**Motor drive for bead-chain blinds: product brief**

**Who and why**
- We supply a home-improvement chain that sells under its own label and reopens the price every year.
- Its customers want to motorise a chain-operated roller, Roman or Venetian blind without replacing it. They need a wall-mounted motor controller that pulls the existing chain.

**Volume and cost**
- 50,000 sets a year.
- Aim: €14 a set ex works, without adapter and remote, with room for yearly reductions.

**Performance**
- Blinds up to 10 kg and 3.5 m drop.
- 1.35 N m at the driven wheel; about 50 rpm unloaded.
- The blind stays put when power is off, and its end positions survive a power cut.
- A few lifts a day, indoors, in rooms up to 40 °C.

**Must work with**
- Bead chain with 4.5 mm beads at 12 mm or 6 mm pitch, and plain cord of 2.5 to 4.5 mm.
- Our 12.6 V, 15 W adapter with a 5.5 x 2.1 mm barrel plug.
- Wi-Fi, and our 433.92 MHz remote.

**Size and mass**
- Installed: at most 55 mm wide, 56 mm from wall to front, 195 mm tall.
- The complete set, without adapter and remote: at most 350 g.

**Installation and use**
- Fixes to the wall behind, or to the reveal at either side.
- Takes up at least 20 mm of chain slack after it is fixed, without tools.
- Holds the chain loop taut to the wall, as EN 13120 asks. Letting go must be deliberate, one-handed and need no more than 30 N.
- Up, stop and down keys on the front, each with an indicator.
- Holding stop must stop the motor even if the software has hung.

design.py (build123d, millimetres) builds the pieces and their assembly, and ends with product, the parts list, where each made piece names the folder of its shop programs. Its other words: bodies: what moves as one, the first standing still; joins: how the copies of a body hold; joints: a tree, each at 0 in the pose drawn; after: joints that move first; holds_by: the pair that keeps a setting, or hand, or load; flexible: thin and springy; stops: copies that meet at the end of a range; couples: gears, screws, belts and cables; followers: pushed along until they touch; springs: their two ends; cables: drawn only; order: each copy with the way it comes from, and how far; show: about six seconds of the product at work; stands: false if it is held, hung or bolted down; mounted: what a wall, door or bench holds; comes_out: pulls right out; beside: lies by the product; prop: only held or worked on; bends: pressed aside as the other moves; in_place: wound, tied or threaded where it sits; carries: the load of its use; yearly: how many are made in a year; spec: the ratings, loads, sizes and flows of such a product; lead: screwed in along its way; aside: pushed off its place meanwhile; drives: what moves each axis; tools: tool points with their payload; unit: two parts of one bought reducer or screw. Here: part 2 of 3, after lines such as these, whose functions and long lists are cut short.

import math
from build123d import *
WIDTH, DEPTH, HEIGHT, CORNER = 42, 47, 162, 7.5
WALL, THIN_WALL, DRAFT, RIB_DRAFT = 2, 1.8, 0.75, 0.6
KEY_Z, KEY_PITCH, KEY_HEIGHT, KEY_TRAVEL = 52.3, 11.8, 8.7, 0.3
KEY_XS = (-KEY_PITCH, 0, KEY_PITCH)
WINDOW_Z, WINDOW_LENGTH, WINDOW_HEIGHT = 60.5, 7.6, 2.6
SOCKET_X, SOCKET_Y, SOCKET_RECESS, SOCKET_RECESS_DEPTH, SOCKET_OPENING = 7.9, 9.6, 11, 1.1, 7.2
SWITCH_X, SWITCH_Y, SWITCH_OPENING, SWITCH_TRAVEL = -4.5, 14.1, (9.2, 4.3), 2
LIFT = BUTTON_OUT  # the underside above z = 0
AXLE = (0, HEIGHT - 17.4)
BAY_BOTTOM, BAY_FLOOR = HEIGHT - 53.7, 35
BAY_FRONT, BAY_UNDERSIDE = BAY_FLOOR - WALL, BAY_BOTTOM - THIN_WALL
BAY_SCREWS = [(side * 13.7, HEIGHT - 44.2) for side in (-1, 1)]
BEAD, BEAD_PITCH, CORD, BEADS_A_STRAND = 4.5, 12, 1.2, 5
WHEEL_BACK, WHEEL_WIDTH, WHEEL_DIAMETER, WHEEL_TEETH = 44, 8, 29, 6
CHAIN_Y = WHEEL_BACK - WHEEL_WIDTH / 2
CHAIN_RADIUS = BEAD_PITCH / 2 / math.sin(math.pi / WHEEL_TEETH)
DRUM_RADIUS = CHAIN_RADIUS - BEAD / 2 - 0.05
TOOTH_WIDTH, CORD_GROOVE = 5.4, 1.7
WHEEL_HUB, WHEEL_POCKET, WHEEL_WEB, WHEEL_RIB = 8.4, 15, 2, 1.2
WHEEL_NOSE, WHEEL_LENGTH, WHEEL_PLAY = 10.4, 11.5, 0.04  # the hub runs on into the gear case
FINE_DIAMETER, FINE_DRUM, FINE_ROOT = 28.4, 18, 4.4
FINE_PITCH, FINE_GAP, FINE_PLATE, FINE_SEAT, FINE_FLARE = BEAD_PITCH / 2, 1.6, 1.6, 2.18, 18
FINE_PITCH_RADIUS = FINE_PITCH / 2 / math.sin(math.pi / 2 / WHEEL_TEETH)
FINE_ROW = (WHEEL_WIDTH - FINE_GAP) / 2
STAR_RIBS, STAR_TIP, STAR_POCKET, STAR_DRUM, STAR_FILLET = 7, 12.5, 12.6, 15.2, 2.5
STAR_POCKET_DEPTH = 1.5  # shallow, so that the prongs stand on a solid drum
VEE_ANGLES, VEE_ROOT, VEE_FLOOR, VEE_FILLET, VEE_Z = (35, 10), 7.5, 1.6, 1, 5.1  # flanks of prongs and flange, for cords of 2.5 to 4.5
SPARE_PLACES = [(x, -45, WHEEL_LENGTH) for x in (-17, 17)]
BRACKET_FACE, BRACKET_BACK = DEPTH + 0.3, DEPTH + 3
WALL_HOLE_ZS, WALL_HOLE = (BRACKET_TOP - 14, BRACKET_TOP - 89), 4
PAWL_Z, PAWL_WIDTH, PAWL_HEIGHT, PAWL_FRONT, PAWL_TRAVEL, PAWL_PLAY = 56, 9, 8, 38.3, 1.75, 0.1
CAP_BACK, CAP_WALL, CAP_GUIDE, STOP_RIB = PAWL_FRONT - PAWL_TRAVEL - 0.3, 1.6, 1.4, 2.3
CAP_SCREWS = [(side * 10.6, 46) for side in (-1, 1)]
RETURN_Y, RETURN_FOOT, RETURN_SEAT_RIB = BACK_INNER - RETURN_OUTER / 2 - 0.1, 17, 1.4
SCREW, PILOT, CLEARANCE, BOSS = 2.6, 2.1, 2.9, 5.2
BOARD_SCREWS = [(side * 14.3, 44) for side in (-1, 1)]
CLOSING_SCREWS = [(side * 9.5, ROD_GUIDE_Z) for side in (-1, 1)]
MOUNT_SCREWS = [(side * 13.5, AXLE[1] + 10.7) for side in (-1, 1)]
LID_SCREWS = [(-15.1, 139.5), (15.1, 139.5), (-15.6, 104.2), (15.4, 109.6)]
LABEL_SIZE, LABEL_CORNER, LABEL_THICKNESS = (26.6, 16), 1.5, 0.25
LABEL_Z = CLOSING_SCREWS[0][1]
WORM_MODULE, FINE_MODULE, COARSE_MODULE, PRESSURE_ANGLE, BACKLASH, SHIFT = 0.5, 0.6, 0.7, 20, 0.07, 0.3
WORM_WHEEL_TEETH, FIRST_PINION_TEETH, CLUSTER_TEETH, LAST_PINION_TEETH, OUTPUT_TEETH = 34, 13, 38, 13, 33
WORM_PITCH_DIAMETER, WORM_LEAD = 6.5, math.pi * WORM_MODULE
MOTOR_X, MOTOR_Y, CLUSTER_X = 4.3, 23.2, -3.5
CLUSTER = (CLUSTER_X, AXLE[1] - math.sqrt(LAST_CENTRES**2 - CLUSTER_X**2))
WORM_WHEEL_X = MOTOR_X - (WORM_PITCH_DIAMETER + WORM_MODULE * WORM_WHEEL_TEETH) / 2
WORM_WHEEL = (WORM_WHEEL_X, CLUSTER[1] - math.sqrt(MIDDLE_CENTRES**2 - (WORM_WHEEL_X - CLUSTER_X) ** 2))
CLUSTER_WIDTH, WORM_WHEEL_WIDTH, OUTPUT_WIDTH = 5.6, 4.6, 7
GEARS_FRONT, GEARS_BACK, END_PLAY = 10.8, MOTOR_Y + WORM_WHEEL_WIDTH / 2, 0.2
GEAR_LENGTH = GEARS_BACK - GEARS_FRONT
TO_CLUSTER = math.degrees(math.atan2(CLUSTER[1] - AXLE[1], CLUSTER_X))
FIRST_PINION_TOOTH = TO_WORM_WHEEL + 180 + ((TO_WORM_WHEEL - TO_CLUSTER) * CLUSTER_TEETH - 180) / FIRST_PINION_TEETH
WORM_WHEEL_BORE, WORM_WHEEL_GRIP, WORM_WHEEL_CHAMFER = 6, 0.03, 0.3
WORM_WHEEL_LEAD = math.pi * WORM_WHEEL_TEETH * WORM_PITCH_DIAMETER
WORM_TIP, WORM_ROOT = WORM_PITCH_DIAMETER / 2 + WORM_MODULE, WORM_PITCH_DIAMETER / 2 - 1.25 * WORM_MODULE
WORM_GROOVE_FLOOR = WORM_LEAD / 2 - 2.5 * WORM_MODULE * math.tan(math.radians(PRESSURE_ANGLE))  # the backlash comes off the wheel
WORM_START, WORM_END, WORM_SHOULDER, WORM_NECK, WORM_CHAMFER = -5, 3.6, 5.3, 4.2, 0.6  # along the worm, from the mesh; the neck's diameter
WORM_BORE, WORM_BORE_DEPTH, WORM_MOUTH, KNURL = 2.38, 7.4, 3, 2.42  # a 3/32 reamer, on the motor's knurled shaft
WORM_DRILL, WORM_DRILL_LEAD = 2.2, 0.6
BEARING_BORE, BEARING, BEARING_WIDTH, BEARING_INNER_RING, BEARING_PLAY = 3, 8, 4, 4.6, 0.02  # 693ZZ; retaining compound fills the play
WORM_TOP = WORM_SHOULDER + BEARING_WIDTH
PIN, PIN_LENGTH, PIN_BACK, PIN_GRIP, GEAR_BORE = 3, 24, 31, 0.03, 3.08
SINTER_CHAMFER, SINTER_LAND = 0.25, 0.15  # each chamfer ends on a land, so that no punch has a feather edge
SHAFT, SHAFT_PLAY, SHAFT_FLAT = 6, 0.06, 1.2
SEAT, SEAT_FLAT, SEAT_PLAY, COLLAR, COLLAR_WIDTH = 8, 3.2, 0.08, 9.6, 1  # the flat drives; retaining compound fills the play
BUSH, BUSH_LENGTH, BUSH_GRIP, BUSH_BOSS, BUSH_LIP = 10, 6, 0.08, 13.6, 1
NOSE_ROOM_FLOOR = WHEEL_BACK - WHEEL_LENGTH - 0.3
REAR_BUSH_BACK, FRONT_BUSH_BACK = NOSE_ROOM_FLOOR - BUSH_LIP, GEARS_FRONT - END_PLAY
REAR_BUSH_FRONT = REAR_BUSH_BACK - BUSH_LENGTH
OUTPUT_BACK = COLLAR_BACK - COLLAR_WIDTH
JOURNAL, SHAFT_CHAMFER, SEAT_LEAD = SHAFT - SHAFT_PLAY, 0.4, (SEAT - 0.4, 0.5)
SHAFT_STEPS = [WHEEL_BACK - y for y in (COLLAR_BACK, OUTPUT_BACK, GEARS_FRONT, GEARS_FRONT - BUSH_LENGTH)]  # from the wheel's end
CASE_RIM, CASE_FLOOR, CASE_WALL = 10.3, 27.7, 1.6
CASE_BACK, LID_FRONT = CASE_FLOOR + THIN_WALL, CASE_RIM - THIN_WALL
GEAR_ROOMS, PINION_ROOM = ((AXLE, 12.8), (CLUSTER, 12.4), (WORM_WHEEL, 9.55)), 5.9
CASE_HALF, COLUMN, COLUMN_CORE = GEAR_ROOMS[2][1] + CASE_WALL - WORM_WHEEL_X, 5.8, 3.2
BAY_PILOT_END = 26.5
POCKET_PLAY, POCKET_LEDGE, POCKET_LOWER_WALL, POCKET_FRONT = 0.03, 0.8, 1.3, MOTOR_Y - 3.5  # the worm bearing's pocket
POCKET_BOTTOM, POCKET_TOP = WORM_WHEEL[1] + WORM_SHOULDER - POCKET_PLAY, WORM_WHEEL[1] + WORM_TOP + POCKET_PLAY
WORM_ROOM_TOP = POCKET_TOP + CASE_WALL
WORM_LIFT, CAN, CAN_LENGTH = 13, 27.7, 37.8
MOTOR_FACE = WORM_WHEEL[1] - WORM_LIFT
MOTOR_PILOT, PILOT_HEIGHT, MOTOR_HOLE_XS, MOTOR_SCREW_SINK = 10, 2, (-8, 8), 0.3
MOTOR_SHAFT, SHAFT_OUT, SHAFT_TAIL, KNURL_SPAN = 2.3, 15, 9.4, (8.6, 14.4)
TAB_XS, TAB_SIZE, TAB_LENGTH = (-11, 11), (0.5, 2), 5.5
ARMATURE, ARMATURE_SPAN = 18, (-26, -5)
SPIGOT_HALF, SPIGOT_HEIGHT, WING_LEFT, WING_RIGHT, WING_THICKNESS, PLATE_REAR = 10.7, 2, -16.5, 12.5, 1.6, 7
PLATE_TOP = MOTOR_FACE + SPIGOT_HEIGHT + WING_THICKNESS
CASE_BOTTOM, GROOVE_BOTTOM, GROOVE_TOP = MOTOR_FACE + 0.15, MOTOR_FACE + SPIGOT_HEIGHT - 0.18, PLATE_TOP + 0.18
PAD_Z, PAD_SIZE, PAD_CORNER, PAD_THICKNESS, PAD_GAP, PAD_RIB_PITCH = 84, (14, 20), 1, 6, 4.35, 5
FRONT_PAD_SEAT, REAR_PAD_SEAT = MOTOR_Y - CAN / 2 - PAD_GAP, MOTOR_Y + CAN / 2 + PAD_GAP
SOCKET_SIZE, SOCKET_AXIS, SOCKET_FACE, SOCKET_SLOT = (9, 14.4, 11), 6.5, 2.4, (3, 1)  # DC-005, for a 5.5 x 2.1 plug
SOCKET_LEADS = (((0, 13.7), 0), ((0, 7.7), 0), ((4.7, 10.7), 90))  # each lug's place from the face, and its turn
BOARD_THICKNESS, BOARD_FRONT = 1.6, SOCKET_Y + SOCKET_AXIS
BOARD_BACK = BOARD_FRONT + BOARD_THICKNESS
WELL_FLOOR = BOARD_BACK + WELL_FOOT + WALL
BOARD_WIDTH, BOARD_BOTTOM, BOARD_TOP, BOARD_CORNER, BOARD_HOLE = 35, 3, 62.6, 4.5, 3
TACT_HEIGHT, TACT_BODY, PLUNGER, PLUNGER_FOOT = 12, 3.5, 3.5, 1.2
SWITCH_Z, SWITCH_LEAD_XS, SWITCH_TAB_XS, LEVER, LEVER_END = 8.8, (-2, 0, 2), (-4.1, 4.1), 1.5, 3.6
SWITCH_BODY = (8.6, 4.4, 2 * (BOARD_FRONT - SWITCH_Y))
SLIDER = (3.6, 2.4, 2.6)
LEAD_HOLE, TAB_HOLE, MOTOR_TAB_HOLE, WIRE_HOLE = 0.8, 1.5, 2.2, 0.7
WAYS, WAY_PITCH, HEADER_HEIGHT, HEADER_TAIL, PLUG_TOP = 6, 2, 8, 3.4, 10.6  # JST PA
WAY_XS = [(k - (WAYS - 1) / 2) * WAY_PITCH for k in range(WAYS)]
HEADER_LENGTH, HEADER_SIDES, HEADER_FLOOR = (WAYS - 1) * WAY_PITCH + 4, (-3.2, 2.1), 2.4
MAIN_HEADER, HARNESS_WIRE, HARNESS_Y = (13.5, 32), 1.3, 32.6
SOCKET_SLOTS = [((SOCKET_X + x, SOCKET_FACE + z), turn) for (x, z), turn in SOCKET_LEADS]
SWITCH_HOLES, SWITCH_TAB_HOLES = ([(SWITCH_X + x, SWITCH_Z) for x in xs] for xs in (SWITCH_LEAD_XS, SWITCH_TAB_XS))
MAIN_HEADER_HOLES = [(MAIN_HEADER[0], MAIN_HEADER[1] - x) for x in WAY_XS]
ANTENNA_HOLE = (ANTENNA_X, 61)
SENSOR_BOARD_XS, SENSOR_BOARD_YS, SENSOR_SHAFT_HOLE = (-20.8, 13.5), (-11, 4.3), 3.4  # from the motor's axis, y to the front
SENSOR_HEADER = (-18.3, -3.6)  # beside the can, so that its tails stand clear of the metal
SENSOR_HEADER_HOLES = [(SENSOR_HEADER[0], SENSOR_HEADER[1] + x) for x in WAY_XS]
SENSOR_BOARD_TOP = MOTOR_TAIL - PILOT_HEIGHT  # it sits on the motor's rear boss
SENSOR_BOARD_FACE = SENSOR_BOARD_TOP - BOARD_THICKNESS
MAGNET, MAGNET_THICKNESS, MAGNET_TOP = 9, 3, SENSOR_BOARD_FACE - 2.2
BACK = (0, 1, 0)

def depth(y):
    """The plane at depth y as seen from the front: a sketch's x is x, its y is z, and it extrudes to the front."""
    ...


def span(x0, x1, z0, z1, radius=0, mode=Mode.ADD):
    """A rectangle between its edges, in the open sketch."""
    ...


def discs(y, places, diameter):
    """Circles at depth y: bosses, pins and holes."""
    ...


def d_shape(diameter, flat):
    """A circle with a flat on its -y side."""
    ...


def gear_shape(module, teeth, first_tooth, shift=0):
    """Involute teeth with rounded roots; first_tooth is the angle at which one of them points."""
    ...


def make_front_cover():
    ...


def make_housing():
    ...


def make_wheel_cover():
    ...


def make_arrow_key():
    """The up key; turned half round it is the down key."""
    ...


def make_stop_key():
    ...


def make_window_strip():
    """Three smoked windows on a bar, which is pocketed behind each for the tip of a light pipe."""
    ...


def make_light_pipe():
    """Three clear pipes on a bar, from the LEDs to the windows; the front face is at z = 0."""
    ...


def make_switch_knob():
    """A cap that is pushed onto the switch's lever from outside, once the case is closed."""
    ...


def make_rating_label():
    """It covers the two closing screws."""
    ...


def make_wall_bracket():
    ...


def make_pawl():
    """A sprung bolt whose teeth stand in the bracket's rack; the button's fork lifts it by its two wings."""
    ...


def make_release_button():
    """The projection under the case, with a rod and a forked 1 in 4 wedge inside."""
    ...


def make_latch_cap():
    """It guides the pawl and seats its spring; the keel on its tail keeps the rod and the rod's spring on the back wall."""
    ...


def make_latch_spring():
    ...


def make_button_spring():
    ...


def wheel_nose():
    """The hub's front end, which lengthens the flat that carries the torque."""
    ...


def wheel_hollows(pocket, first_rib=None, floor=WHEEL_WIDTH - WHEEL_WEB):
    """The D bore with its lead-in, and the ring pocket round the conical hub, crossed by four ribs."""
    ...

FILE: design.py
def cord_groove(reach):
    """The groove through the teeth in which the chain's cord lies."""
    flare = (reach - DRUM_RADIUS) * math.tan(math.radians(4))
    with BuildPart() as groove:
        with BuildSketch(Plane.XZ):
            with Locations((0, WHEEL_WIDTH / 2)):
                Polygon((DRUM_RADIUS, -CORD_GROOVE / 2), (reach, -CORD_GROOVE / 2 - flare), (reach, CORD_GROOVE / 2 + flare), (DRUM_RADIUS, CORD_GROOVE / 2), align=None)
        revolve(axis=Axis.Z)
    return groove.part


def make_chain_wheel():
    """For 4.5 beads at 12 pitch: a bead lies between two teeth."""
    with BuildPart() as wheel:
        with BuildSketch() as plan:
            Circle(DRUM_RADIUS)
            with PolarLocations(0, WHEEL_TEETH, 30):
                RectangleRounded(WHEEL_DIAMETER / 2 - 0.15, TOOTH_WIDTH, 1, align=(Align.MIN, Align.CENTER))
            fillet([v for v in plan.vertices() if math.isclose(math.hypot(v.X, v.Y), DRUM_RADIUS) and abs(v.Y) > 0.01], 1.5)
        extrude(amount=WHEEL_WIDTH)
        add(cord_groove(WHEEL_DIAMETER), mode=Mode.SUBTRACT)
        add(wheel_nose())
        add(wheel_hollows(WHEEL_POCKET, 0), mode=Mode.SUBTRACT)
    return wheel.part


def fine_tooth():
    """A tooth of the fine wheel's back row: a plate beside the beads, and on it a rib that stands between two of them."""
    chord = FINE_PITCH_RADIUS * math.cos(math.pi / 2 / WHEEL_TEETH)
    with BuildPart() as tooth:
        with BuildSketch() as plan:
            Polygon((FINE_DRUM / 2 - 0.5, -FINE_ROOT / 2), (FINE_PITCH_RADIUS, -TOOTH_WIDTH / 2), (FINE_DIAMETER / 2, -TOOTH_WIDTH / 2),
                    (FINE_DIAMETER / 2, TOOTH_WIDTH / 2), (FINE_PITCH_RADIUS, TOOTH_WIDTH / 2), (FINE_DRUM / 2 - 0.5, FINE_ROOT / 2), align=None)
            fillet(plan.vertices().group_by(Axis.X)[-1], 1)
        extrude(amount=FINE_ROW)
        for side in (-1, 1):  # each flank leaves room for a bead that swings in or out about its seated neighbour
            with BuildSketch(Plane.XY.offset(FINE_ROW)):
                SlotArc(Edge.make_three_point_arc(*[Vector(chord, -side * FINE_PITCH / 2) + Vector(FINE_PITCH, 0).rotate(Axis.Z, side * angle) for angle in (90, 55, 20)]),
                        2 * FINE_SEAT)
            extrude(amount=FINE_ROW - FINE_PLATE, dir=(0, 0, -1), taper=FINE_FLARE, mode=Mode.SUBTRACT)
    return tooth.part


def make_fine_wheel():
    """For 4.5 beads at 6 pitch: twelve teeth on alternate sides; a bead lies between two of them, and the cord between the rows."""
    tooth = fine_tooth()
    with BuildPart() as wheel:
        with BuildSketch():
            Circle(FINE_DRUM / 2)
        extrude(amount=WHEEL_WIDTH)
        with PolarLocations(0, WHEEL_TEETH):
            add(tooth)
        with Locations(Location((0, 0, WHEEL_WIDTH), (180, 0, 0))):
            with PolarLocations(0, WHEEL_TEETH, 30):
                add(tooth)
        add(wheel_nose())
        add(wheel_hollows(WHEEL_POCKET, 45), mode=Mode.SUBTRACT)
    return wheel.part


def vee_groove(reach):
    """The groove in which a plain cord wedges."""
    prongs, flange = (VEE_FLOOR / 2 + (reach - VEE_ROOT) * math.tan(math.radians(angle)) for angle in VEE_ANGLES)
    with BuildPart() as groove:
        with BuildSketch(Plane.XZ) as section:
            with Locations((0, VEE_Z)):
                Polygon((VEE_ROOT, -VEE_FLOOR / 2), (reach, -prongs), (reach, flange), (VEE_ROOT, VEE_FLOOR / 2), align=None)
            fillet(section.vertices().group_by(Axis.X)[0], VEE_FILLET)
        revolve(axis=Axis.Z)
    return groove.part


def make_cord_wheel():
    """For plain cord, which wedges between a conical flange and seven pointed prongs."""
    with BuildPart() as wheel:
        with BuildSketch(Plane.XY.offset(WHEEL_WIDTH)):
            Circle(WHEEL_DIAMETER / 2)
        extrude(amount=VEE_Z - WHEEL_WIDTH)
        with BuildSketch() as plan:
            Circle(STAR_DRUM / 2)
            with PolarLocations(0, STAR_RIBS, 90):
                Polygon((6, -1.4), (STAR_TIP, -0.4), (STAR_TIP, 0.4), (6, 1.4), align=None)
            fillet([v for v in plan.vertices() if math.isclose(math.hypot(v.X, v.Y), STAR_DRUM / 2) and abs(v.Y) > 0.01], STAR_FILLET)
        extrude(amount=VEE_Z)
        add(vee_groove(WHEEL_DIAMETER), mode=Mode.SUBTRACT)
        add(wheel_nose())
        add(wheel_hollows(STAR_POCKET, floor=STAR_POCKET_DEPTH), mode=Mode.SUBTRACT)
    return wheel.part


def make_bead_chain():
    """The blind's own chain, as far as some 45 above the unit's top; its origin is the wheel's centre."""
    strand = [(CHAIN_RADIUS, k * BEAD_PITCH) for k in range(BEADS_A_STRAND, -1, -1)] + [(CHAIN_RADIUS / 2, -CHAIN_RADIUS * math.sin(math.pi / 3))]
    beads = [Vector(p) for p in strand + [(-x, y) for x, y in strand[::-1]]]
    with BuildPart() as chain:
        with Locations(*beads):
            Sphere(BEAD / 2)
        for a, b in zip(beads, beads[1:]):
            with BuildSketch(Plane(a, z_dir=b - a)):
                Circle(CORD / 2)
            extrude(amount=BEAD_PITCH)
    return chain.part


# ---------------------------------------------------------------- Gear train: back faces at z = 0


def make_output_shaft():
    """A 6 shaft with a flat for the wheel, a collar and a D seat for the output gear."""
    journal, (collar, seat, shoulder, end) = JOURNAL / 2, SHAFT_STEPS
    with BuildPart() as shaft:
        with BuildSketch(Plane.XZ):
            Polygon((0, 0), (journal - SHAFT_CHAMFER, 0), (journal, SHAFT_CHAMFER), (journal, collar), (COLLAR / 2, collar), (COLLAR / 2, seat),
                    ((SEAT - SEAT_PLAY) / 2, seat), ((SEAT - SEAT_PLAY) / 2, seat + OUTPUT_WIDTH), (SEAT_LEAD[0] / 2, seat + OUTPUT_WIDTH + SEAT_LEAD[1]),
                    (SEAT_LEAD[0] / 2, shoulder), (journal, shoulder), (journal, end - SHAFT_CHAMFER), (journal - SHAFT_CHAMFER, end), (0, end), align=None)
        revolve(axis=Axis.Z)
        with BuildSketch(Plane.YZ):
            span(-SEAT, -SHAFT_FLAT, 0, WHEEL_LENGTH)
            span(-SEAT, SEAT_PLAY / 2 - SEAT_FLAT, seat, shoulder)
        extrude(amount=SEAT, both=True, mode=Mode.SUBTRACT)
    return shaft.part


def make_output_gear():
    with BuildPart() as gear:
        extrude(gear_shape(COARSE_MODULE, OUTPUT_TEETH, TO_CLUSTER, -SHIFT), amount=OUTPUT_WIDTH)
        extrude(d_shape(SEAT, SEAT_FLAT), amount=OUTPUT_WIDTH, mode=Mode.SUBTRACT)
        lead_in = SINTER_CHAMFER + SINTER_LAND
        extrude(d_shape(SEAT + 2 * lead_in, SEAT_FLAT + lead_in), amount=SINTER_CHAMFER, taper=45, mode=Mode.SUBTRACT)
    return gear.part


def pin_bore():
    """The bore of a gear that turns on a pin, with a lead-in at each end."""
    with BuildPart() as bore:
        with BuildSketch():
            Circle(GEAR_BORE / 2)
        extrude(amount=GEAR_LENGTH)
        for end in (Plane.XY, -Plane.XY.offset(GEAR_LENGTH)):
            with BuildSketch(end):
                Circle(GEAR_BORE / 2 + SINTER_CHAMFER + SINTER_LAND)
            extrude(amount=SINTER_CHAMFER, taper=45)
    return bore.part


def make_cluster_gear():
    with BuildPart() as gear:
        extrude(gear_shape(COARSE_MODULE, LAST_PINION_TEETH, TO_CLUSTER, SHIFT), amount=GEAR_LENGTH - CLUSTER_WIDTH)
        extrude(Plane.XY.offset(GEAR_LENGTH) * gear_shape(FINE_MODULE, CLUSTER_TEETH, TO_CLUSTER, -SHIFT), amount=-CLUSTER_WIDTH)
        add(pin_bore(), mode=Mode.SUBTRACT)
    return gear.part


def make_first_pinion():
    """The worm wheel is pressed on its hub, up to the ends of its teeth."""
    with BuildPart() as pinion:
        with BuildSketch():
            Circle((WORM_WHEEL_BORE + WORM_WHEEL_GRIP) / 2)
        extrude(amount=WORM_WHEEL_WIDTH)
        extrude(Plane.XY.offset(GEAR_LENGTH) * gear_shape(FINE_MODULE, FIRST_PINION_TEETH, FIRST_PINION_TOOTH, SHIFT), amount=WORM_WHEEL_WIDTH - GEAR_LENGTH)
        add(pin_bore(), mode=Mode.SUBTRACT)
    return pinion.part


def make_worm_wheel():
    """Right-hand helical teeth for the worm."""
    twist = 360 * WORM_WHEEL_WIDTH / WORM_WHEEL_LEAD
    teeth = gear_shape(WORM_MODULE, WORM_WHEEL_TEETH, 180 / WORM_WHEEL_TEETH - twist / 2)
    with BuildPart() as wheel:
        add(Solid.extrude_linear_with_rotation(teeth, (0, 0, 0), (0, 0, WORM_WHEEL_WIDTH), twist))
        with Locations((0, 0, WORM_WHEEL_WIDTH)):
            CounterSinkHole(WORM_WHEEL_BORE / 2, WORM_WHEEL_BORE / 2 + WORM_WHEEL_CHAMFER, WORM_WHEEL_WIDTH, 90)
    return wheel.part


def make_worm():
    """One start, right-handed, lead angle 4.4 degrees, with a shoulder and a journal for its bearing; its origin is in the mesh."""
    reach, journal = WORM_TIP + 0.1, (BEARING_BORE - BEARING_PLAY) / 2
    mouth = WORM_GROOVE_FLOOR / 2 + (reach - WORM_ROOT) * math.tan(math.radians(PRESSURE_ANGLE))
    with BuildSketch(Plane.XZ) as section:
        Polygon((WORM_ROOT, -WORM_GROOVE_FLOOR / 2), (reach, -mouth), (reach, mouth), (WORM_ROOT, WORM_GROOVE_FLOOR / 2), align=None)
    turn = sweep(section.sketch, Helix(WORM_LEAD, WORM_LEAD, WORM_PITCH_DIAMETER / 2), is_frenet=True)
    with BuildPart() as worm:
        with BuildSketch(Plane.YZ):
            Polygon((0, WORM_START), (WORM_TIP - WORM_CHAMFER, WORM_START), (WORM_TIP, WORM_START + WORM_CHAMFER), (WORM_TIP, WORM_END - WORM_CHAMFER),
                    (WORM_TIP - WORM_CHAMFER, WORM_END), (WORM_NECK / 2, WORM_END), (WORM_NECK / 2, WORM_SHOULDER), (journal, WORM_SHOULDER),
                    (journal, WORM_TOP - 0.3), (journal - 0.3, WORM_TOP), (0, WORM_TOP), align=None)
        revolve(axis=Axis.Z)
        for k in range(-4, 3):
            add(Pos(0, 0, k * WORM_LEAD) * turn, mode=Mode.SUBTRACT)
        with Locations(-Plane.XY.offset(WORM_START)):
            CounterSinkHole(WORM_BORE / 2, WORM_MOUTH / 2, WORM_BORE_DEPTH, 90)
            with Locations((0, 0, -WORM_BORE_DEPTH)):  # the drill runs on past the reamer
                Hole(WORM_DRILL / 2, WORM_DRILL_LEAD)
    return worm.part


def make_bush():
    outer = (BUSH + BUSH_GRIP) / 2
    with BuildPart() as bush:
        with BuildSketch(Plane.XZ):
            span(SHAFT / 2 + SINTER_LAND, outer - SINTER_LAND, 0, BUSH_LENGTH)
            chamfer(vertices(), SINTER_CHAMFER)
            span(SHAFT / 2, outer, SINTER_CHAMFER, BUSH_LENGTH - SINTER_CHAMFER)
        revolve(axis=Axis.Z)
    return bush.part


# ---------------------------------------------------------------- Gear case


def corners(sketch):
    """The vertices at which a sketch's outline has a kink."""
    edges = sketch.wires()[0].order_edges()
    kinks = [a @ 1 for a, b in zip(edges, edges[1:] + edges[:1]) if (a % 1).dot(b % 0) < 0.99]
    return [v for v in sketch.vertices() if any((Vector(v) - k).length < 0.001 for k in kinks)]


def case_shape():
    """The gear case's outline at its rim."""
    with BuildSketch() as sketch:
        for centre, radius in GEAR_ROOMS:
            with Locations(centre):
                Circle(radius + CASE_WALL)
        span(-CASE_HALF, CASE_HALF, CASE_BOTTOM, WORM_WHEEL[1])
        span(0, CASE_HALF, WORM_WHEEL[1], WORM_ROOM_TOP + CASE_WALL)
        with Locations(*LID_SCREWS[:2]):
            Circle(COLUMN / 2)
        fillet(corners(sketch), 1.5)
    return sketch.sketch


def gear_room():
    """What the gear case's core forms: close walls round the gears, and the throat and grooves of the motor plate."""
    deep, column = CASE_FLOOR - CASE_RIM, LID_SCREWS[-1]
    with BuildPart() as room:
        for centre, radius in GEAR_ROOMS:
            extrude(discs(CASE_RIM, [centre], 2 * radius), amount=deep, dir=BACK, taper=DRAFT)
        for left, right, bottom, top in ((WORM_WHEEL_X, CASE_HALF - CASE_WALL, column[1] + COLUMN / 2, WORM_ROOM_TOP),
                                         (MOTOR_X + WING_LEFT + 0.5, column[0] - COLUMN / 2, GROOVE_BOTTOM + 0.5, WORM_WHEEL[1]),
                                         (MOTOR_X + WING_LEFT - 0.2, MOTOR_X + WING_RIGHT + 0.2, GROOVE_BOTTOM, GROOVE_TOP)):
            with BuildSketch(depth(CASE_RIM)):
                span(left, right, bottom, top, 0.3)
            extrude(amount=deep, dir=BACK, taper=RIB_DRAFT)
        with BuildSketch(depth(CASE_RIM)):
            span(MOTOR_X - SPIGOT_HALF - 0.3, MOTOR_X + SPIGOT_HALF + 0.3, MOTOR_FACE - 1, GROOVE_TOP + 0.1, 0.3)
        extrude(amount=CASE_BACK - CASE_RIM, dir=BACK, taper=DRAFT)
    return room.part


def bearing_pocket():
    """A U, open to the front, whose two ledges hold the outer ring of the worm's bearing and take its thrust either way."""
    seat, middle = BEARING / 2 + POCKET_PLAY, (POCKET_BOTTOM + POCKET_TOP) / 2
    with BuildPart() as pocket:
        with BuildSketch(depth(CASE_FLOOR)):
            span(MOTOR_X - seat - CASE_WALL, MOTOR_X + seat + CASE_WALL, middle, WORM_ROOM_TOP + 0.5)
            span(MOTOR_X - 2.4, MOTOR_X + seat + CASE_WALL, POCKET_BOTTOM - POCKET_LOWER_WALL, middle)
            with Locations(CLUSTER):
                Circle(PINION_ROOM, mode=Mode.SUBTRACT)
        extrude(amount=CASE_FLOOR - POCKET_FRONT, taper=RIB_DRAFT)
        for radius, bottom, top in ((seat, POCKET_BOTTOM, POCKET_TOP), (seat - POCKET_LEDGE, WORM_WHEEL[1], POCKET_TOP + 0.4)):
            with BuildSketch(Plane.XY.offset(bottom)):
                with Locations((MOTOR_X, MOTOR_Y)):
                    Circle(radius)
                    Polygon((-radius, 0), (-radius - 0.2, -BEARING / 2), (radius + 0.2, -BEARING / 2), (radius, 0), align=None)
            extrude(amount=top - bottom, mode=Mode.SUBTRACT)
        with BuildSketch(depth(POCKET_FRONT)):  # lead-in
            span(MOTOR_X - seat - 0.2, MOTOR_X + seat + 0.2, POCKET_BOTTOM - 0.4, POCKET_TOP + 0.4)
        extrude(amount=0.8, dir=BACK, taper=30, mode=Mode.SUBTRACT)
    return pocket.part


def make_gear_case():
    pins = [CLUSTER, WORM_WHEEL]
    with BuildPart() as case:
        extrude(depth(CASE_RIM) * case_shape(), amount=CASE_BACK - CASE_RIM, dir=BACK)
        draft(case.faces() - case.faces().filter_by(Plane.XZ), depth(CASE_RIM), -DRAFT)
        add(gear_room(), mode=Mode.SUBTRACT)
        with BuildSketch(depth(CASE_BACK)):  # ribs from the bearing boss to the pins and the bay screws
            for start, end in ((AXLE, CLUSTER), (CLUSTER, BAY_SCREWS[1]), (CLUSTER, WORM_WHEEL), (WORM_WHEEL, BAY_SCREWS[0])):
                SlotArc(Edge.make_line(start, end), 1.3)
        extrude(amount=2.4, dir=BACK)
        extrude(discs(CASE_BACK, [AXLE], BUSH_BOSS + 0.1), amount=BAY_FLOOR - CASE_BACK, dir=BACK, taper=DRAFT)
        chamfer(case.faces().sort_by(Axis.Y)[-1].edges(), 0.4)
        extrude(discs(CASE_BACK, BAY_SCREWS, COLUMN), amount=BAY_FRONT - CASE_BACK, dir=BACK, taper=DRAFT)
        extrude(discs(CASE_BACK, pins, 2 * PIN), amount=PIN_BACK + 1.3 - CASE_BACK, dir=BACK)
        extrude(discs(CASE_FLOOR, pins, 5.6), amount=CASE_FLOOR - GEARS_BACK - END_PLAY)  # thrust faces
        extrude(discs(CASE_FLOOR, BAY_SCREWS, 4), amount=CASE_FLOOR - BAY_PILOT_END)  # collars round the bay screws' tips
        add(bearing_pocket())
        with BuildSketch(depth(CASE_FLOOR)):  # rib over the motor plate's long wing
            span(MOTOR_X + WING_LEFT - 1, MOTOR_X - SPIGOT_HALF - 0.5, GROOVE_TOP - 0.1, GROOVE_TOP + 1.3)
        extrude(amount=CASE_FLOOR - GEARS_BACK - 0.5)
        extrude(discs(CASE_FLOOR, [AXLE], BUSH_BOSS), amount=CASE_FLOOR - REAR_BUSH_FRONT - 0.1)
        extrude(discs(REAR_BUSH_FRONT, [AXLE], BUSH), amount=BUSH_LENGTH, dir=BACK, mode=Mode.SUBTRACT)
        extrude(discs(REAR_BUSH_FRONT, [AXLE], BUSH + 1), amount=0.55, dir=BACK, taper=45, mode=Mode.SUBTRACT)
        extrude(discs(REAR_BUSH_BACK, [AXLE], SHAFT + 1), amount=BUSH_LIP, dir=BACK, mode=Mode.SUBTRACT)
        extrude(discs(BAY_FLOOR, [AXLE], WHEEL_NOSE + 0.6), amount=BAY_FLOOR - NOSE_ROOM_FLOOR, taper=1, mode=Mode.SUBTRACT)  # room for the wheel's hub
        extrude(discs(PIN_BACK, pins, PIN - PIN_GRIP), amount=PIN_BACK - GEARS_BACK, mode=Mode.SUBTRACT)
        extrude(discs(BAY_FRONT, BAY_SCREWS, PILOT + 0.1), amount=BAY_FRONT - BAY_PILOT_END, taper=RIB_DRAFT, mode=Mode.SUBTRACT)
        extrude(discs(BAY_FRONT, BAY_SCREWS, CLEARANCE), amount=0.4, taper=44, mode=Mode.SUBTRACT)
        extrude(discs(CASE_RIM, LID_SCREWS, PILOT + 0.1), amount=8, dir=BACK, taper=RIB_DRAFT, mode=Mode.SUBTRACT)
        extrude(discs(CASE_RIM, LID_SCREWS, CLEARANCE), amount=0.4, dir=BACK, taper=44, mode=Mode.SUBTRACT)
        extrude(discs(CASE_BACK, LID_SCREWS, COLUMN_CORE), amount=CASE_BACK - CASE_RIM - 9.2, taper=1, mode=Mode.SUBTRACT)
    return case.part


def make_gear_lid():
    pins, bush_front, pin_front = [CLUSTER, WORM_WHEEL], FRONT_BUSH_BACK - BUSH_LENGTH, PIN_BACK - PIN_LENGTH - 0.2
    with BuildPart() as lid:
        with BuildSketch(depth(CASE_RIM)):
            add(case_shape())
            for place in MOUNT_SCREWS:  # ears for the front cover's bosses
                SlotArc(Edge.make_line(AXLE, place), 6.4)
            with Locations(*LID_SCREWS, *MOUNT_SCREWS):
                Circle(CLEARANCE / 2, mode=Mode.SUBTRACT)
        extrude(amount=THIN_WALL)
        with BuildSketch(depth(CASE_RIM)):  # spigot that centres it in the case
            with Locations(AXLE):
                Circle(GEAR_ROOMS[0][1] - 0.08)
                Circle(GEAR_ROOMS[0][1] - 1.3, mode=Mode.SUBTRACT)
            span(-WIDTH, WIDTH, 0, AXLE[1] - 4, mode=Mode.SUBTRACT)
        extrude(amount=1.6, dir=BACK)
        chamfer(lid.faces().sort_by(Axis.Y)[-1].edges().sort_by(SortBy.LENGTH)[-1], 0.4)
        with BuildSketch(depth(LID_FRONT)):  # ribs
            for start, end in ((AXLE, CLUSTER), (CLUSTER, WORM_WHEEL), (CLUSTER, (12, PLATE_TOP)), (WORM_WHEEL, (WORM_WHEEL_X, PLATE_TOP))):
                SlotArc(Edge.make_line(start, end), 1.3)
        extrude(amount=2)
        extrude(discs(LID_FRONT, [AXLE], BUSH_BOSS), amount=LID_FRONT - bush_front + BUSH_LIP, taper=DRAFT)
        extrude(discs(LID_FRONT, pins, 2 * PIN), amount=LID_FRONT - pin_front + 1.3)
        extrude(discs(CASE_RIM, pins, 5.6), amount=GEARS_FRONT - END_PLAY - CASE_RIM, dir=BACK)  # thrust faces
        extrude(discs(CASE_RIM, [AXLE], BUSH), amount=CASE_RIM - bush_front, mode=Mode.SUBTRACT)
        extrude(discs(CASE_RIM, [AXLE], BUSH + 0.8), amount=0.45, taper=45, mode=Mode.SUBTRACT)
        extrude(discs(bush_front, [AXLE], SHAFT + 1), amount=BUSH_LIP, mode=Mode.SUBTRACT)
        extrude(discs(pin_front, pins, PIN + 0.04), amount=GEARS_FRONT - pin_front, dir=BACK, mode=Mode.SUBTRACT)
        extrude(discs(GEARS_FRONT - END_PLAY, pins, PIN + 0.6), amount=0.3, taper=45, mode=Mode.SUBTRACT)
    return lid.part


def make_motor_plate():
    """It carries the motor and slides into the gear case; its origin is the middle of the motor's face."""
    front, top = CASE_RIM + 0.05 - MOTOR_Y, SPIGOT_HEIGHT + WING_THICKNESS
    with BuildPart() as plate:
        with BuildSketch():
            span(-SPIGOT_HALF, SPIGOT_HALF, front, PLATE_REAR, 1)
        extrude(amount=top)
        with BuildSketch(Plane.XY.offset(SPIGOT_HEIGHT)):
            span(WING_LEFT, WING_RIGHT, front, CASE_FLOOR - 0.05 - MOTOR_Y, 0.8)
        extrude(amount=WING_THICKNESS)
        with BuildSketch(Plane.XZ):  # pilot of the motor, and a neck that the worm and its bearing pass
            Polygon((0, 0), (MOTOR_PILOT / 2 + 0.35, 0), (MOTOR_PILOT / 2 + 0.05, 0.3), (MOTOR_PILOT / 2 + 0.05, PILOT_HEIGHT + 0.2),
                    (BEARING / 2 + 0.3, PILOT_HEIGHT + 0.2), (BEARING / 2 + 0.3, top), (0, top), align=None)
        revolve(axis=Axis.Z, mode=Mode.SUBTRACT)
        with Locations(*[(x, 0, top) for x in MOTOR_HOLE_XS]):
            CounterSinkHole(1.4, 2.8 + MOTOR_SCREW_SINK, top, 90)
    return plate.part


def make_motor_pad():
    with BuildPart() as pad:
        with BuildSketch():
            RectangleRounded(*PAD_SIZE, PAD_CORNER)
        extrude(amount=PAD_THICKNESS)
    return pad.part


# ---------------------------------------------------------------- Boards: bare, their back at z = 0


def make_main_board():
    with BuildPart() as board:
        with BuildSketch():
            span(-BOARD_WIDTH / 2, BOARD_WIDTH / 2, BOARD_BOTTOM, BOARD_TOP)
            fillet(vertices().group_by(Axis.Y)[0], BOARD_CORNER)
            for places, hole in ((BOARD_SCREWS + CLOSING_SCREWS, BOARD_HOLE), (SWITCH_HOLES + MAIN_HEADER_HOLES, LEAD_HOLE),
                                 (SWITCH_TAB_HOLES, TAB_HOLE), ([ANTENNA_HOLE], WIRE_HOLE)):
                with Locations(*places):
                    Circle(hole / 2, mode=Mode.SUBTRACT)
            for place, turn in SOCKET_SLOTS:
                with Locations(place):
                    SlotOverall(*SOCKET_SLOT, rotation=turn, mode=Mode.SUBTRACT)
        extrude(amount=BOARD_THICKNESS)
    return board.part


def make_sensor_board():
    """Its origin is on the motor's axis; its parts face the magnet."""
    with BuildPart() as board:
        with BuildSketch():
            span(*SENSOR_BOARD_XS, *SENSOR_BOARD_YS, 1)
            Circle(SENSOR_SHAFT_HOLE / 2, mode=Mode.SUBTRACT)
            with Locations(*[(x, 0) for x in TAB_XS]):
                Circle(MOTOR_TAB_HOLE / 2, mode=Mode.SUBTRACT)
            with Locations(*SENSOR_HEADER_HOLES):
                Circle(LEAD_HOLE / 2, mode=Mode.SUBTRACT)
        extrude(amount=BOARD_THICKNESS)
    return board.part


# ---------------------------------------------------------------- Bought parts


def make_motor():
    """Can, magnets and brush cap; its face is at z = 0."""
    with BuildPart() as motor:
        with BuildSketch(Plane.XZ):
            bore, air = MOTOR_SHAFT / 2 + 0.02, ARMATURE / 2 + 0.4
            Polygon((bore, PILOT_HEIGHT), (MOTOR_PILOT / 2, PILOT_HEIGHT), (MOTOR_PILOT / 2, 0), (CAN / 2 - 0.8, 0), (CAN / 2, -0.8), (CAN / 2, -CAN_LENGTH),
                    (MOTOR_PILOT / 2, -CAN_LENGTH), (MOTOR_PILOT / 2, -CAN_LENGTH - PILOT_HEIGHT), (bore, -CAN_LENGTH - PILOT_HEIGHT), (bore, -33.1),
                    (air, -33.1), (air, -4), (bore, -4), align=None)
        revolve(axis=Axis.Z)
        with Locations(*[(x, 0, 0) for x in MOTOR_HOLE_XS]):
            Hole(1.25, 3.4)
        with BuildSketch(Plane.XY.offset(-CAN_LENGTH)):
            with Locations(*[(x, 0) for x in TAB_XS]):
                Rectangle(*TAB_SIZE)
        extrude(amount=-TAB_LENGTH)
    return motor.part


def make_motor_rotor():
    """Shaft, armature and commutator."""
    with BuildPart() as rotor:
        for diameter, bottom, top in ((MOTOR_SHAFT, -CAN_LENGTH - SHAFT_TAIL, SHAFT_OUT), (KNURL, *KNURL_SPAN), (ARMATURE, *ARMATURE_SPAN), (6, -33, -4.1)):
            with BuildSketch(Plane.XY.offset(bottom)):
                Circle(diameter / 2)
            extrude(amount=top - bottom)
    return rotor.part


def bearing_ring(inner, outer):
    with BuildPart() as ring:
        with BuildSketch():
            Circle(outer / 2)
            Circle(inner / 2, mode=Mode.SUBTRACT)
        extrude(amount=BEARING_WIDTH)
        chamfer(ring.edges().filter_by(GeomType.CIRCLE), 0.15)
    return ring.part


def make_bearing_inner_ring():
    return bearing_ring(BEARING_BORE, BEARING_INNER_RING)


def make_bearing_outer_ring():
    """With its balls and shields."""
    return bearing_ring(BEARING_INNER_RING + 0.04, BEARING)


def make_encoder_magnet():
    with BuildPart() as magnet:
        with BuildSketch():
            Circle(MAGNET / 2)
            Circle(MOTOR_SHAFT / 2 - 0.015, mode=Mode.SUBTRACT)
        extrude(amount=-MAGNET_THICKNESS)
    return magnet.part


def make_gear_pin():
    with BuildPart() as pin:
        Cylinder(PIN / 2, PIN_LENGTH, align=(Align.CENTER, Align.CENTER, Align.MIN))
        chamfer(pin.edges().filter_by(GeomType.CIRCLE), 0.3)
    return pin.part


def recessed_screw(profile, top, recess):
    """A screw turned from its half section, with a cross recess."""
    with BuildPart() as screw:
        with BuildSketch(Plane.XZ):
            Polygon(*profile, align=None)
        revolve(axis=Axis.Z)
        for angle in (0, 90):
            with BuildSketch(Plane.XZ.rotated((0, 0, angle))):
                Polygon((-recess / 2, top), (-recess / 6, top - recess / 2), (recess / 6, top - recess / 2), (recess / 2, top), align=None)
            extrude(amount=recess / 10, both=True, mode=Mode.SUBTRACT)
    return screw.part


def make_tapping_screw(length):
    return recessed_screw([(0, -length), (0.25, -length), (SCREW / 2, 2.08 - length), (SCREW / 2, 0), (2.45, 0), (2.45, 1.25), (1.65, 2.16), (0, 2.16)], 2.16, 2.8)


def make_wall_screw():
    return recessed_screw([(0, -25), (0.15, -25), (1.75, -20.8), (1.75, -1.75), (3.5, 0), (0, 0)], 0, 4)


def make_motor_screw():
    with BuildPart() as screw:
        with BuildSketch(Plane.XZ):
            Polygon((0, -6), (1, -6), (1.25, -5.75), (1.25, -1.55), (2.8, 0), (0, 0), align=None)
        revolve(axis=Axis.Z)
        with BuildSketch():
            RegularPolygon(0.75, 6, major_radius=False)
        extrude(amount=-1.1, mode=Mode.SUBTRACT)
    return screw.part

def make_key_switch():
    """A 6 x 6 tactile switch on its four feet."""
    with BuildPart() as switch:
        Box(6, 6, TACT_BODY, align=(Align.CENTER, Align.CENTER, Align.MIN))
        with GridLocations(7.4, 4.5, 2, 2):
            Box(1.4, 0.7, 0.3, align=(Align.CENTER, Align.CENTER, Align.MIN))
        with BuildSketch(Plane.XY.offset(TACT_BODY)):
            Circle(PLUNGER / 2 + 0.04)
        extrude(amount=PLUNGER_FOOT - KEY_TRAVEL - TACT_BODY, mode=Mode.SUBTRACT)
    return switch.part


def make_key_plunger():
    with BuildPart() as plunger:
        with BuildSketch(Plane.XY.offset(PLUNGER_FOOT)):
            Circle(PLUNGER / 2)
        extrude(amount=TACT_HEIGHT - PLUNGER_FOOT)
    return plunger.part


def make_power_socket():
    """A DC-005 right-angle socket for a 5.5 x 2.1 barrel plug; it stands on the board with its face at y = 0."""
    width, length, height = SOCKET_SIZE
    with BuildPart() as socket:
        with BuildSketch(depth(0)):
            span(-width / 2, width / 2, 0, height)
        extrude(amount=3.5, dir=BACK)
        with BuildSketch(depth(0)):
            span(-width / 2, width / 2, 0, SOCKET_AXIS)
            with Locations((0, SOCKET_AXIS)):
                Circle(4)
        extrude(amount=length, dir=BACK)
        with BuildSketch(depth(0)):
            with Locations((0, SOCKET_AXIS)):
                Circle(3.15)
                Circle(1, mode=Mode.SUBTRACT)
        extrude(amount=10, dir=BACK, mode=Mode.SUBTRACT)
        with BuildSketch():  # lugs
            for place, turn in SOCKET_LEADS:
                with Locations(place):
                    Rectangle(2.4, 0.5, rotation=turn)
        extrude(amount=3, both=True)
    return socket.part


def make_power_switch():
    """A right-angle slide switch; it stands on the board with its lever to -y."""
    with BuildPart() as switch:
        Box(*SWITCH_BODY, align=(Align.CENTER, Align.CENTER, Align.MIN))
        with Locations((0, 0, SWITCH_BODY[2] / 2)):
            Box(SLIDER[0] + SWITCH_TRAVEL, SLIDER[1] + 0.1, SLIDER[2] + 0.1, mode=Mode.SUBTRACT)
            Box(LEVER + SWITCH_TRAVEL + 0.2, SWITCH_BODY[1], LEVER + 0.1, align=(Align.CENTER, Align.MAX, Align.CENTER), mode=Mode.SUBTRACT)
        for xs, hole in ((SWITCH_LEAD_XS, LEAD_HOLE), (SWITCH_TAB_XS, TAB_HOLE)):
            with Locations(*[(x, 0) for x in xs]):
                Cylinder(hole / 2 - 0.1, 3, align=(Align.CENTER, Align.CENTER, Align.MAX))
    return switch.part


def make_switch_lever():
    with BuildPart() as lever:
        Box(*SLIDER)
        Box(LEVER, SWITCH_Z - LEVER_END, LEVER, align=(Align.CENTER, Align.MAX, Align.CENTER))
    return lever.part


def plug_shape(gap):
    """A JST PA housing's section, with the rib that keys it."""
    with BuildSketch(Plane.XY.offset(HEADER_FLOOR)) as sketch:
        span(0.6 - HEADER_LENGTH / 2 - gap, HEADER_LENGTH / 2 - 0.6 + gap, HEADER_SIDES[0] + 0.6 - gap, HEADER_SIDES[1] - 0.6 + gap)
        span(-3 - gap, 3 + gap, 0, HEADER_SIDES[1])
    return sketch.sketch


def make_header():
    with BuildPart() as header:
        with BuildSketch():
            span(-HEADER_LENGTH / 2, HEADER_LENGTH / 2, *HEADER_SIDES)
        extrude(amount=HEADER_HEIGHT)
        extrude(plug_shape(0.02), amount=HEADER_HEIGHT, mode=Mode.SUBTRACT)
        with Locations(*[(x, 0, -HEADER_TAIL) for x in WAY_XS]):
            Cylinder(0.3, HEADER_TAIL + HEADER_FLOOR + 3.4, align=(Align.CENTER, Align.CENTER, Align.MIN))
    return header.part


def make_plug():
    with BuildPart() as plug:
        extrude(plug_shape(0), amount=PLUG_TOP - HEADER_FLOOR)
        with Locations(*[(x, 0, HEADER_FLOOR) for x in WAY_XS]):
            Cylinder(0.29, 3.6, align=(Align.CENTER, Align.CENTER, Align.MIN), mode=Mode.SUBTRACT)
    return plug.part


# ---------------------------------------------------------------- Assembly

UNIT = Location((0, 0, LIFT))


def facing_front(place, y, turn=0):
    """A piece at (x, z) and depth y with its own z to the front."""
    return UNIT * Location((place[0], y, place[1]), (90, 0, turn))


def facing_back(place, y, turn=0):
    return UNIT * Location((place[0], y, place[1]), (-90, 0, turn))


def on_motor_axis(z, x=0, y=0, flip=0):
    return UNIT * Location((MOTOR_X + x, MOTOR_Y + y, z), (flip, 0, 0))


def at(x, y, z):
    return [x, y, z + LIFT]


def on(place, y):
    return at(place[0], y, place[1])


KEYS = [(x, KEY_Z) for x in KEY_XS]
SWITCH_ON = SWITCH_X + SWITCH_TRAVEL / 2
MAIN_HEADER_PLACE = facing_back(MAIN_HEADER, BOARD_BACK, 90)
SENSOR_HEADER_PLACE = on_motor_axis(SENSOR_BOARD_FACE, flip=180) * Location(SENSOR_HEADER, 90)

if __name__ == "__main__":
    arrow_key, bush, pin, pad = make_arrow_key(), make_bush(), make_gear_pin(), make_motor_pad()
    key_switch, plunger, header, plug = make_key_switch(), make_key_plunger(), make_header(), make_plug()
    short_screw, long_screw, motor_screw, wall_screw = make_tapping_screw(8), make_tapping_screw(14), make_motor_screw(), make_wall_screw()
    assembly = Compound(children=[
        UNIT * make_wall_bracket(),  # Wall bracket-1
        *[facing_front((0, z), BRACKET_FACE + 0.1) * wall_screw for z in WALL_HOLE_ZS],  # Wall screw
        UNIT * make_housing(),  # Housing-1
        UNIT * make_front_cover(),  # Front cover-1
        UNIT * make_wheel_cover(),  # Wheel cover-1
        facing_back((0, LABEL_Z), DEPTH - LABEL_THICKNESS) * make_rating_label(),  # Rating label-1
        facing_front(KEYS[0], 0) * arrow_key,  # Arrow key-1
        facing_front(KEYS[1], 0) * make_stop_key(),  # Stop key-1
        facing_front(KEYS[2], 0, 180) * arrow_key,  # Arrow key-2
        facing_front((0, WINDOW_Z), 0) * make_window_strip(),  # Window strip-1
        facing_front((0, WINDOW_Z), 0) * make_light_pipe(),  # Light pipe-1
        UNIT * Location((SWITCH_ON, SWITCH_Y, 0)) * make_switch_knob(),  # Switch knob-1
        UNIT * make_release_button(),  # Release button-1
        UNIT * make_pawl(),  # Pawl-1
        facing_back((0, PAWL_Z), CAP_BACK) * make_latch_spring(),  # Latch spring-1
        UNIT * Location((0, RETURN_Y, RETURN_FOOT)) * make_button_spring(),  # Button spring-1
        UNIT * make_latch_cap(),  # Latch cap-1
        facing_front(AXLE, WHEEL_BACK) * make_chain_wheel(),  # Chain wheel-1
        facing_front(AXLE, CHAIN_Y) * make_bead_chain(),  # Bead chain-1
        Location(SPARE_PLACES[0], (180, 0, 0)) * make_fine_wheel(),  # Fine chain wheel-1
        Location(SPARE_PLACES[1], (180, 0, 0)) * make_cord_wheel(),  # Cord wheel-1
        UNIT * make_gear_case(),  # Gear case-1
        UNIT * make_gear_lid(),  # Gear lid-1
        *[facing_front(AXLE, y) * bush for y in (REAR_BUSH_BACK, FRONT_BUSH_BACK)],  # Bush
        *[facing_front(place, PIN_BACK) * pin for place in (CLUSTER, WORM_WHEEL)],  # Gear pin
        facing_front(AXLE, WHEEL_BACK) * make_output_shaft(),  # Output shaft-1
        facing_front(AXLE, OUTPUT_BACK) * make_output_gear(),  # Output gear-1
        facing_front(CLUSTER, GEARS_BACK) * make_cluster_gear(),  # Cluster gear-1
        facing_front(WORM_WHEEL, GEARS_BACK) * make_first_pinion(),  # First pinion-1
        facing_front(WORM_WHEEL, GEARS_BACK) * make_worm_wheel(),  # Worm wheel-1
        on_motor_axis(WORM_WHEEL[1]) * make_worm(),  # Worm-1
        on_motor_axis(WORM_WHEEL[1] + WORM_SHOULDER) * make_bearing_inner_ring(),  # Bearing inner ring-1
        on_motor_axis(WORM_WHEEL[1] + WORM_SHOULDER) * make_bearing_outer_ring(),  # Bearing outer ring-1
        on_motor_axis(MOTOR_FACE) * make_motor(),  # Motor-1
        on_motor_axis(MOTOR_FACE) * make_motor_rotor(),  # Motor rotor-1
        on_motor_axis(MOTOR_FACE) * make_motor_plate(),  # Motor plate-1
        *[on_motor_axis(PLATE_TOP - MOTOR_SCREW_SINK, x) * motor_screw for x in MOTOR_HOLE_XS],  # Motor screw
        facing_back((MOTOR_X, PAD_Z), FRONT_PAD_SEAT) * pad,  # Motor pad-1
        facing_front((MOTOR_X, PAD_Z), REAR_PAD_SEAT) * pad,  # Motor pad-2
        on_motor_axis(MAGNET_TOP) * make_encoder_magnet(),  # Encoder magnet-1
        on_motor_axis(SENSOR_BOARD_TOP, flip=180) * make_sensor_board(),  # Sensor board-1
        facing_front((0, 0), BOARD_BACK) * make_main_board(),  # Main board-1
        *[facing_front(place, BOARD_FRONT) * key_switch for place in KEYS],  # Key switch
        *[facing_front(place, BOARD_FRONT) * plunger for place in KEYS],  # Key plunger
        facing_front((SOCKET_X, SOCKET_FACE), BOARD_FRONT) * make_power_socket(),  # Power socket-1
        facing_front((SWITCH_X, SWITCH_Z), BOARD_FRONT) * make_power_switch(),  # Power switch-1
        facing_front((SWITCH_ON, SWITCH_Z), SWITCH_Y) * make_switch_lever(),  # Switch lever-1
        *[place * header for place in (MAIN_HEADER_PLACE, SENSOR_HEADER_PLACE)],  # Harness socket
        *[place * plug for place in (MAIN_HEADER_PLACE, SENSOR_HEADER_PLACE)],  # Harness plug
        *[facing_front(place, LID_FRONT) * short_screw for place in LID_SCREWS],  # Lid screw
        *[facing_back(place, CASE_RIM) * short_screw for place in MOUNT_SCREWS],  # Mount screw
        *[facing_back(place, BOARD_BACK) * short_screw for place in BOARD_SCREWS],  # Board screw
        *[facing_front(place, CAP_BACK - CAP_WALL) * short_screw for place in CAP_SCREWS],  # Cap screw
        *[facing_back(place, BAY_FLOOR) * short_screw for place in BAY_SCREWS],  # Bay screw
        *[facing_back(place, WELL_FLOOR) * long_screw for place in CLOSING_SCREWS],  # Closing screw
    ])


def made(folder, material, finish):
    return {"folder": folder, "material": material, "finish": finish}


def bought(name, finish, grams):
    return {"bought": name, "finish": finish, "grams": grams}


def copies(name, count):
    return [f"{name}-{k + 1}" for k in range(count)]


def put(names, way, travel):
    return {"put": names if isinstance(names, list) else [names], "from": way, "travel": travel}


def harness_wire(way, colour):
    """One of six wires, from the main board's plug across in front of the latch and up to the sensor board's."""
    start, end = ((place * Location((WAY_XS[way], 0, PLUG_TOP))).position for place in (MAIN_HEADER_PLACE, SENSOR_HEADER_PLACE))
    across = [["unit", [x, HARNESS_Y, start.Z], [-1, 0, 0]] for x in (start.X - 4.5, -2)]
    return {"d": HARNESS_WIRE, "finish": colour + " plastic", "through": [["unit", list(start), AWAY], *across, ["unit", list(end), UP]]}


WHITE, ACETAL, NYLON = "#f4f4f2 plastic", "acetal (POM)", "PA6-GF30"
UP, DOWN, AWAY, TOWARD = [0, 0, 1], [0, 0, -1], [0, 1, 0], [0, -1, 0]
MOTOR_NAME = "brushed DC motor 385, 12 V, 12500 rpm, 0.22 A idle, 19 mNm at 2.35 A for 2 minutes, sleeve bearings, knurled shaft"
BEARING_NAME = "ball bearing 693ZZ, 3 x 8 x 4"
TACT_NAME, SLIDE_NAME = "tactile switch 6 x 6 x 12, SMD, sprung, 1.6 N", "slide switch SPDT, right angle, 50 V 0.5 A"
KEY_NAMES = {"up key": "Arrow key-1", "stop key": "Stop key-1", "down key": "Arrow key-2"}

product = {
    "name": "Bead-chain blind drive",
    "yearly": 50000,
    "pieces": {
        "Wall bracket": made("wall_bracket", "ABS", WHITE),
        "Housing": made("housing", "ABS", WHITE),
        "Front cover": made("front_cover", "ABS", WHITE),
        "Wheel cover": made("wheel_cover", "ABS", WHITE),
        "Rating label": made("rating_label", "PET", WHITE),
        "Arrow key": made("arrow_key", "ABS", WHITE),
        "Stop key": made("stop_key", "ABS", WHITE),
        "Window strip": made("window_strip", "PC", "#1c1c1e plastic"),
        "Light pipe": made("light_pipe", "PC", "clear"),
        "Switch knob": made("switch_knob", "ABS", WHITE),
        "Release button": made("release_button", ACETAL, WHITE),
        "Pawl": made("pawl", NYLON, WHITE),
        "Latch spring": made("latch_spring", "stainless steel 304", "stainless steel"),
        "Button spring": made("button_spring", "stainless steel 304", "stainless steel"),
        "Latch cap": made("latch_cap", NYLON, "black plastic"),
        "Chain wheel": made("chain_wheel", NYLON, WHITE),
        "Fine chain wheel": made("fine_wheel", NYLON, WHITE),
        "Cord wheel": made("cord_wheel", NYLON, WHITE),
        "Gear case": made("gear_case", NYLON, "black plastic"),
        "Gear lid": made("gear_lid", NYLON, "black plastic"),
        "Bush": made("bush", "sintered bronze", "bronze"),
        "Output shaft": made("output_shaft", "steel C45", "steel"),
        "Output gear": made("output_gear", "sintered steel", "steel"),
        "Cluster gear": made("cluster_gear", "sintered steel", "steel"),
        "First pinion": made("first_pinion", "sintered steel", "steel"),
        "Worm wheel": made("worm_wheel", "phosphor bronze", "bronze"),
        "Worm": made("worm", "alloy steel 42CrMo4", "steel"),
        "Motor plate": made("motor_plate", "zinc", "zinc"),
        "Motor pad": made("motor_pad", "foam", "dark grey foam"),
        "Main board": made("main_board", "FR4", "green plastic"),
        "Sensor board": made("sensor_board", "FR4", "green plastic"),
        "Bead chain": {**bought("bead chain, 4.5 beads at 12 pitch on a cord", "#d9d9d6 plastic", 1.1), "material": ACETAL, "prop": True, "flexible": True},
        "Motor": {**bought(MOTOR_NAME, "zinc steel", 44),
                  "threads": [{"male": False, "d": 2.5, "pitch": 0.45, "from": [x, 0, 0], "to": [x, 0, -3.4]} for x in MOTOR_HOLE_XS]},
        "Motor rotor": bought(MOTOR_NAME, "steel", 24),
        "Bearing inner ring": bought(BEARING_NAME, "steel", 0.25),
        "Bearing outer ring": bought(BEARING_NAME, "steel", 0.55),
        "Encoder magnet": bought("ring magnet 9 x 2.3 x 3, bonded ferrite, two poles", "dark grey plastic", 0.7),
        "Key switch": bought(TACT_NAME, "black plastic", 0.25),
        "Key plunger": bought(TACT_NAME, "black plastic", 0.1),
        "Power socket": bought("DC socket DC-005, 5.5 x 2.1, right angle, 24 V 3 A", "black plastic", 1.3),
        "Power switch": bought(SLIDE_NAME, "zinc steel", 0.5),
        "Switch lever": bought(SLIDE_NAME, "black plastic", 0.1),
        "Harness socket": bought("JST PA header B06B-PASK, 6 ways, 3 A", "#efe9d8 plastic", 0.5),
        "Harness plug": bought("JST PA plug PAP-06V-S, 6 ways, 3 A", "#efe9d8 plastic", 0.5),
        "Gear pin": {**bought("hardened dowel pin ISO 8734, 3 x 24", "steel", 1.3), "material": "bearing steel 100Cr6"},
        "Motor screw": {"bought": "ISO10642 M2.5x6"},  # set with locking compound
        "Wall screw": {"bought": "WOOD 3.5x25"},
        "Closing screw": {"bought": "TAPPING 2.6x14"},
        **{name + " screw": {"bought": "TAPPING 2.6x8"} for name in ("Lid", "Mount", "Board", "Cap", "Bay")},
    },
    "bodies": {
        "bracket": ["Wall bracket-1", *copies("Wall screw", 2), "Fine chain wheel-1", "Cord wheel-1"],
        "unit": ["Housing-1", "Front cover-1", "Wheel cover-1", "Rating label-1", "Window strip-1", "Light pipe-1", "Latch cap-1", "Latch spring-1", "Button spring-1",
                 "Bead chain-1",
                 "Gear case-1", "Gear lid-1", *copies("Bush", 2), *copies("Gear pin", 2), "Bearing outer ring-1", "Motor-1", "Motor plate-1", *copies("Motor pad", 2),
                 "Main board-1", "Sensor board-1", *copies("Key switch", 3), "Power socket-1", "Power switch-1",
                 *copies("Harness socket", 2), *copies("Harness plug", 2), *copies("Lid screw", 4),
                 *[copy for name in ("Motor", "Mount", "Board", "Cap", "Bay", "Closing") for copy in copies(name + " screw", 2)]],
        "wheel": ["Output shaft-1", "Output gear-1", "Chain wheel-1"],
        "cluster": ["Cluster gear-1"],
        "worm wheel": ["Worm wheel-1", "First pinion-1"],
        "rotor": ["Motor rotor-1", "Worm-1", "Bearing inner ring-1", "Encoder magnet-1"],
        "release": ["Release button-1"],
        "pawl": ["Pawl-1"],
        "power": ["Switch lever-1", "Switch knob-1"],
        **{name: [key, f"Key plunger-{k + 1}"] for k, (name, key) in enumerate(KEY_NAMES.items())},
    },
    "joins": [
        ["Wheel cover-1", "Housing-1", "snap"],
        ["Rating label-1", "Housing-1", "glue"],
        ["Window strip-1", "Front cover-1", "press"],
        ["Bush-1", "Gear case-1", "press"],
        ["Bush-2", "Gear lid-1", "press"],
        *[[pin_name, "Gear case-1", "press"] for pin_name in copies("Gear pin", 2)],
        ["Output gear-1", "Output shaft-1", "glue"],
        ["Worm wheel-1", "First pinion-1", "press"],
        ["Worm-1", "Motor rotor-1", "press"],
        ["Bearing inner ring-1", "Worm-1", "glue"],  # retaining compound for 175 C, on degreased faces; it takes the thrust toward the motor
        ["Encoder magnet-1", "Motor rotor-1", "press"],
        ["Motor pad-1", "Front cover-1", "glue"],
        ["Motor pad-2", "Housing-1", "glue"],
        ["Sensor board-1", "Motor-1", "solder"],
        ["Harness socket-2", "Sensor board-1", "solder"],
        *[[name, "Main board-1", "solder"] for name in (*copies("Key switch", 3), "Power socket-1", "Power switch-1", "Harness socket-1")],
        *[[f"Harness plug-{k}", f"Harness socket-{k}", "press"] for k in (1, 2)],  # a friction lock, parted by hand
        ["Switch knob-1", "Switch lever-1", "press"],
    ],
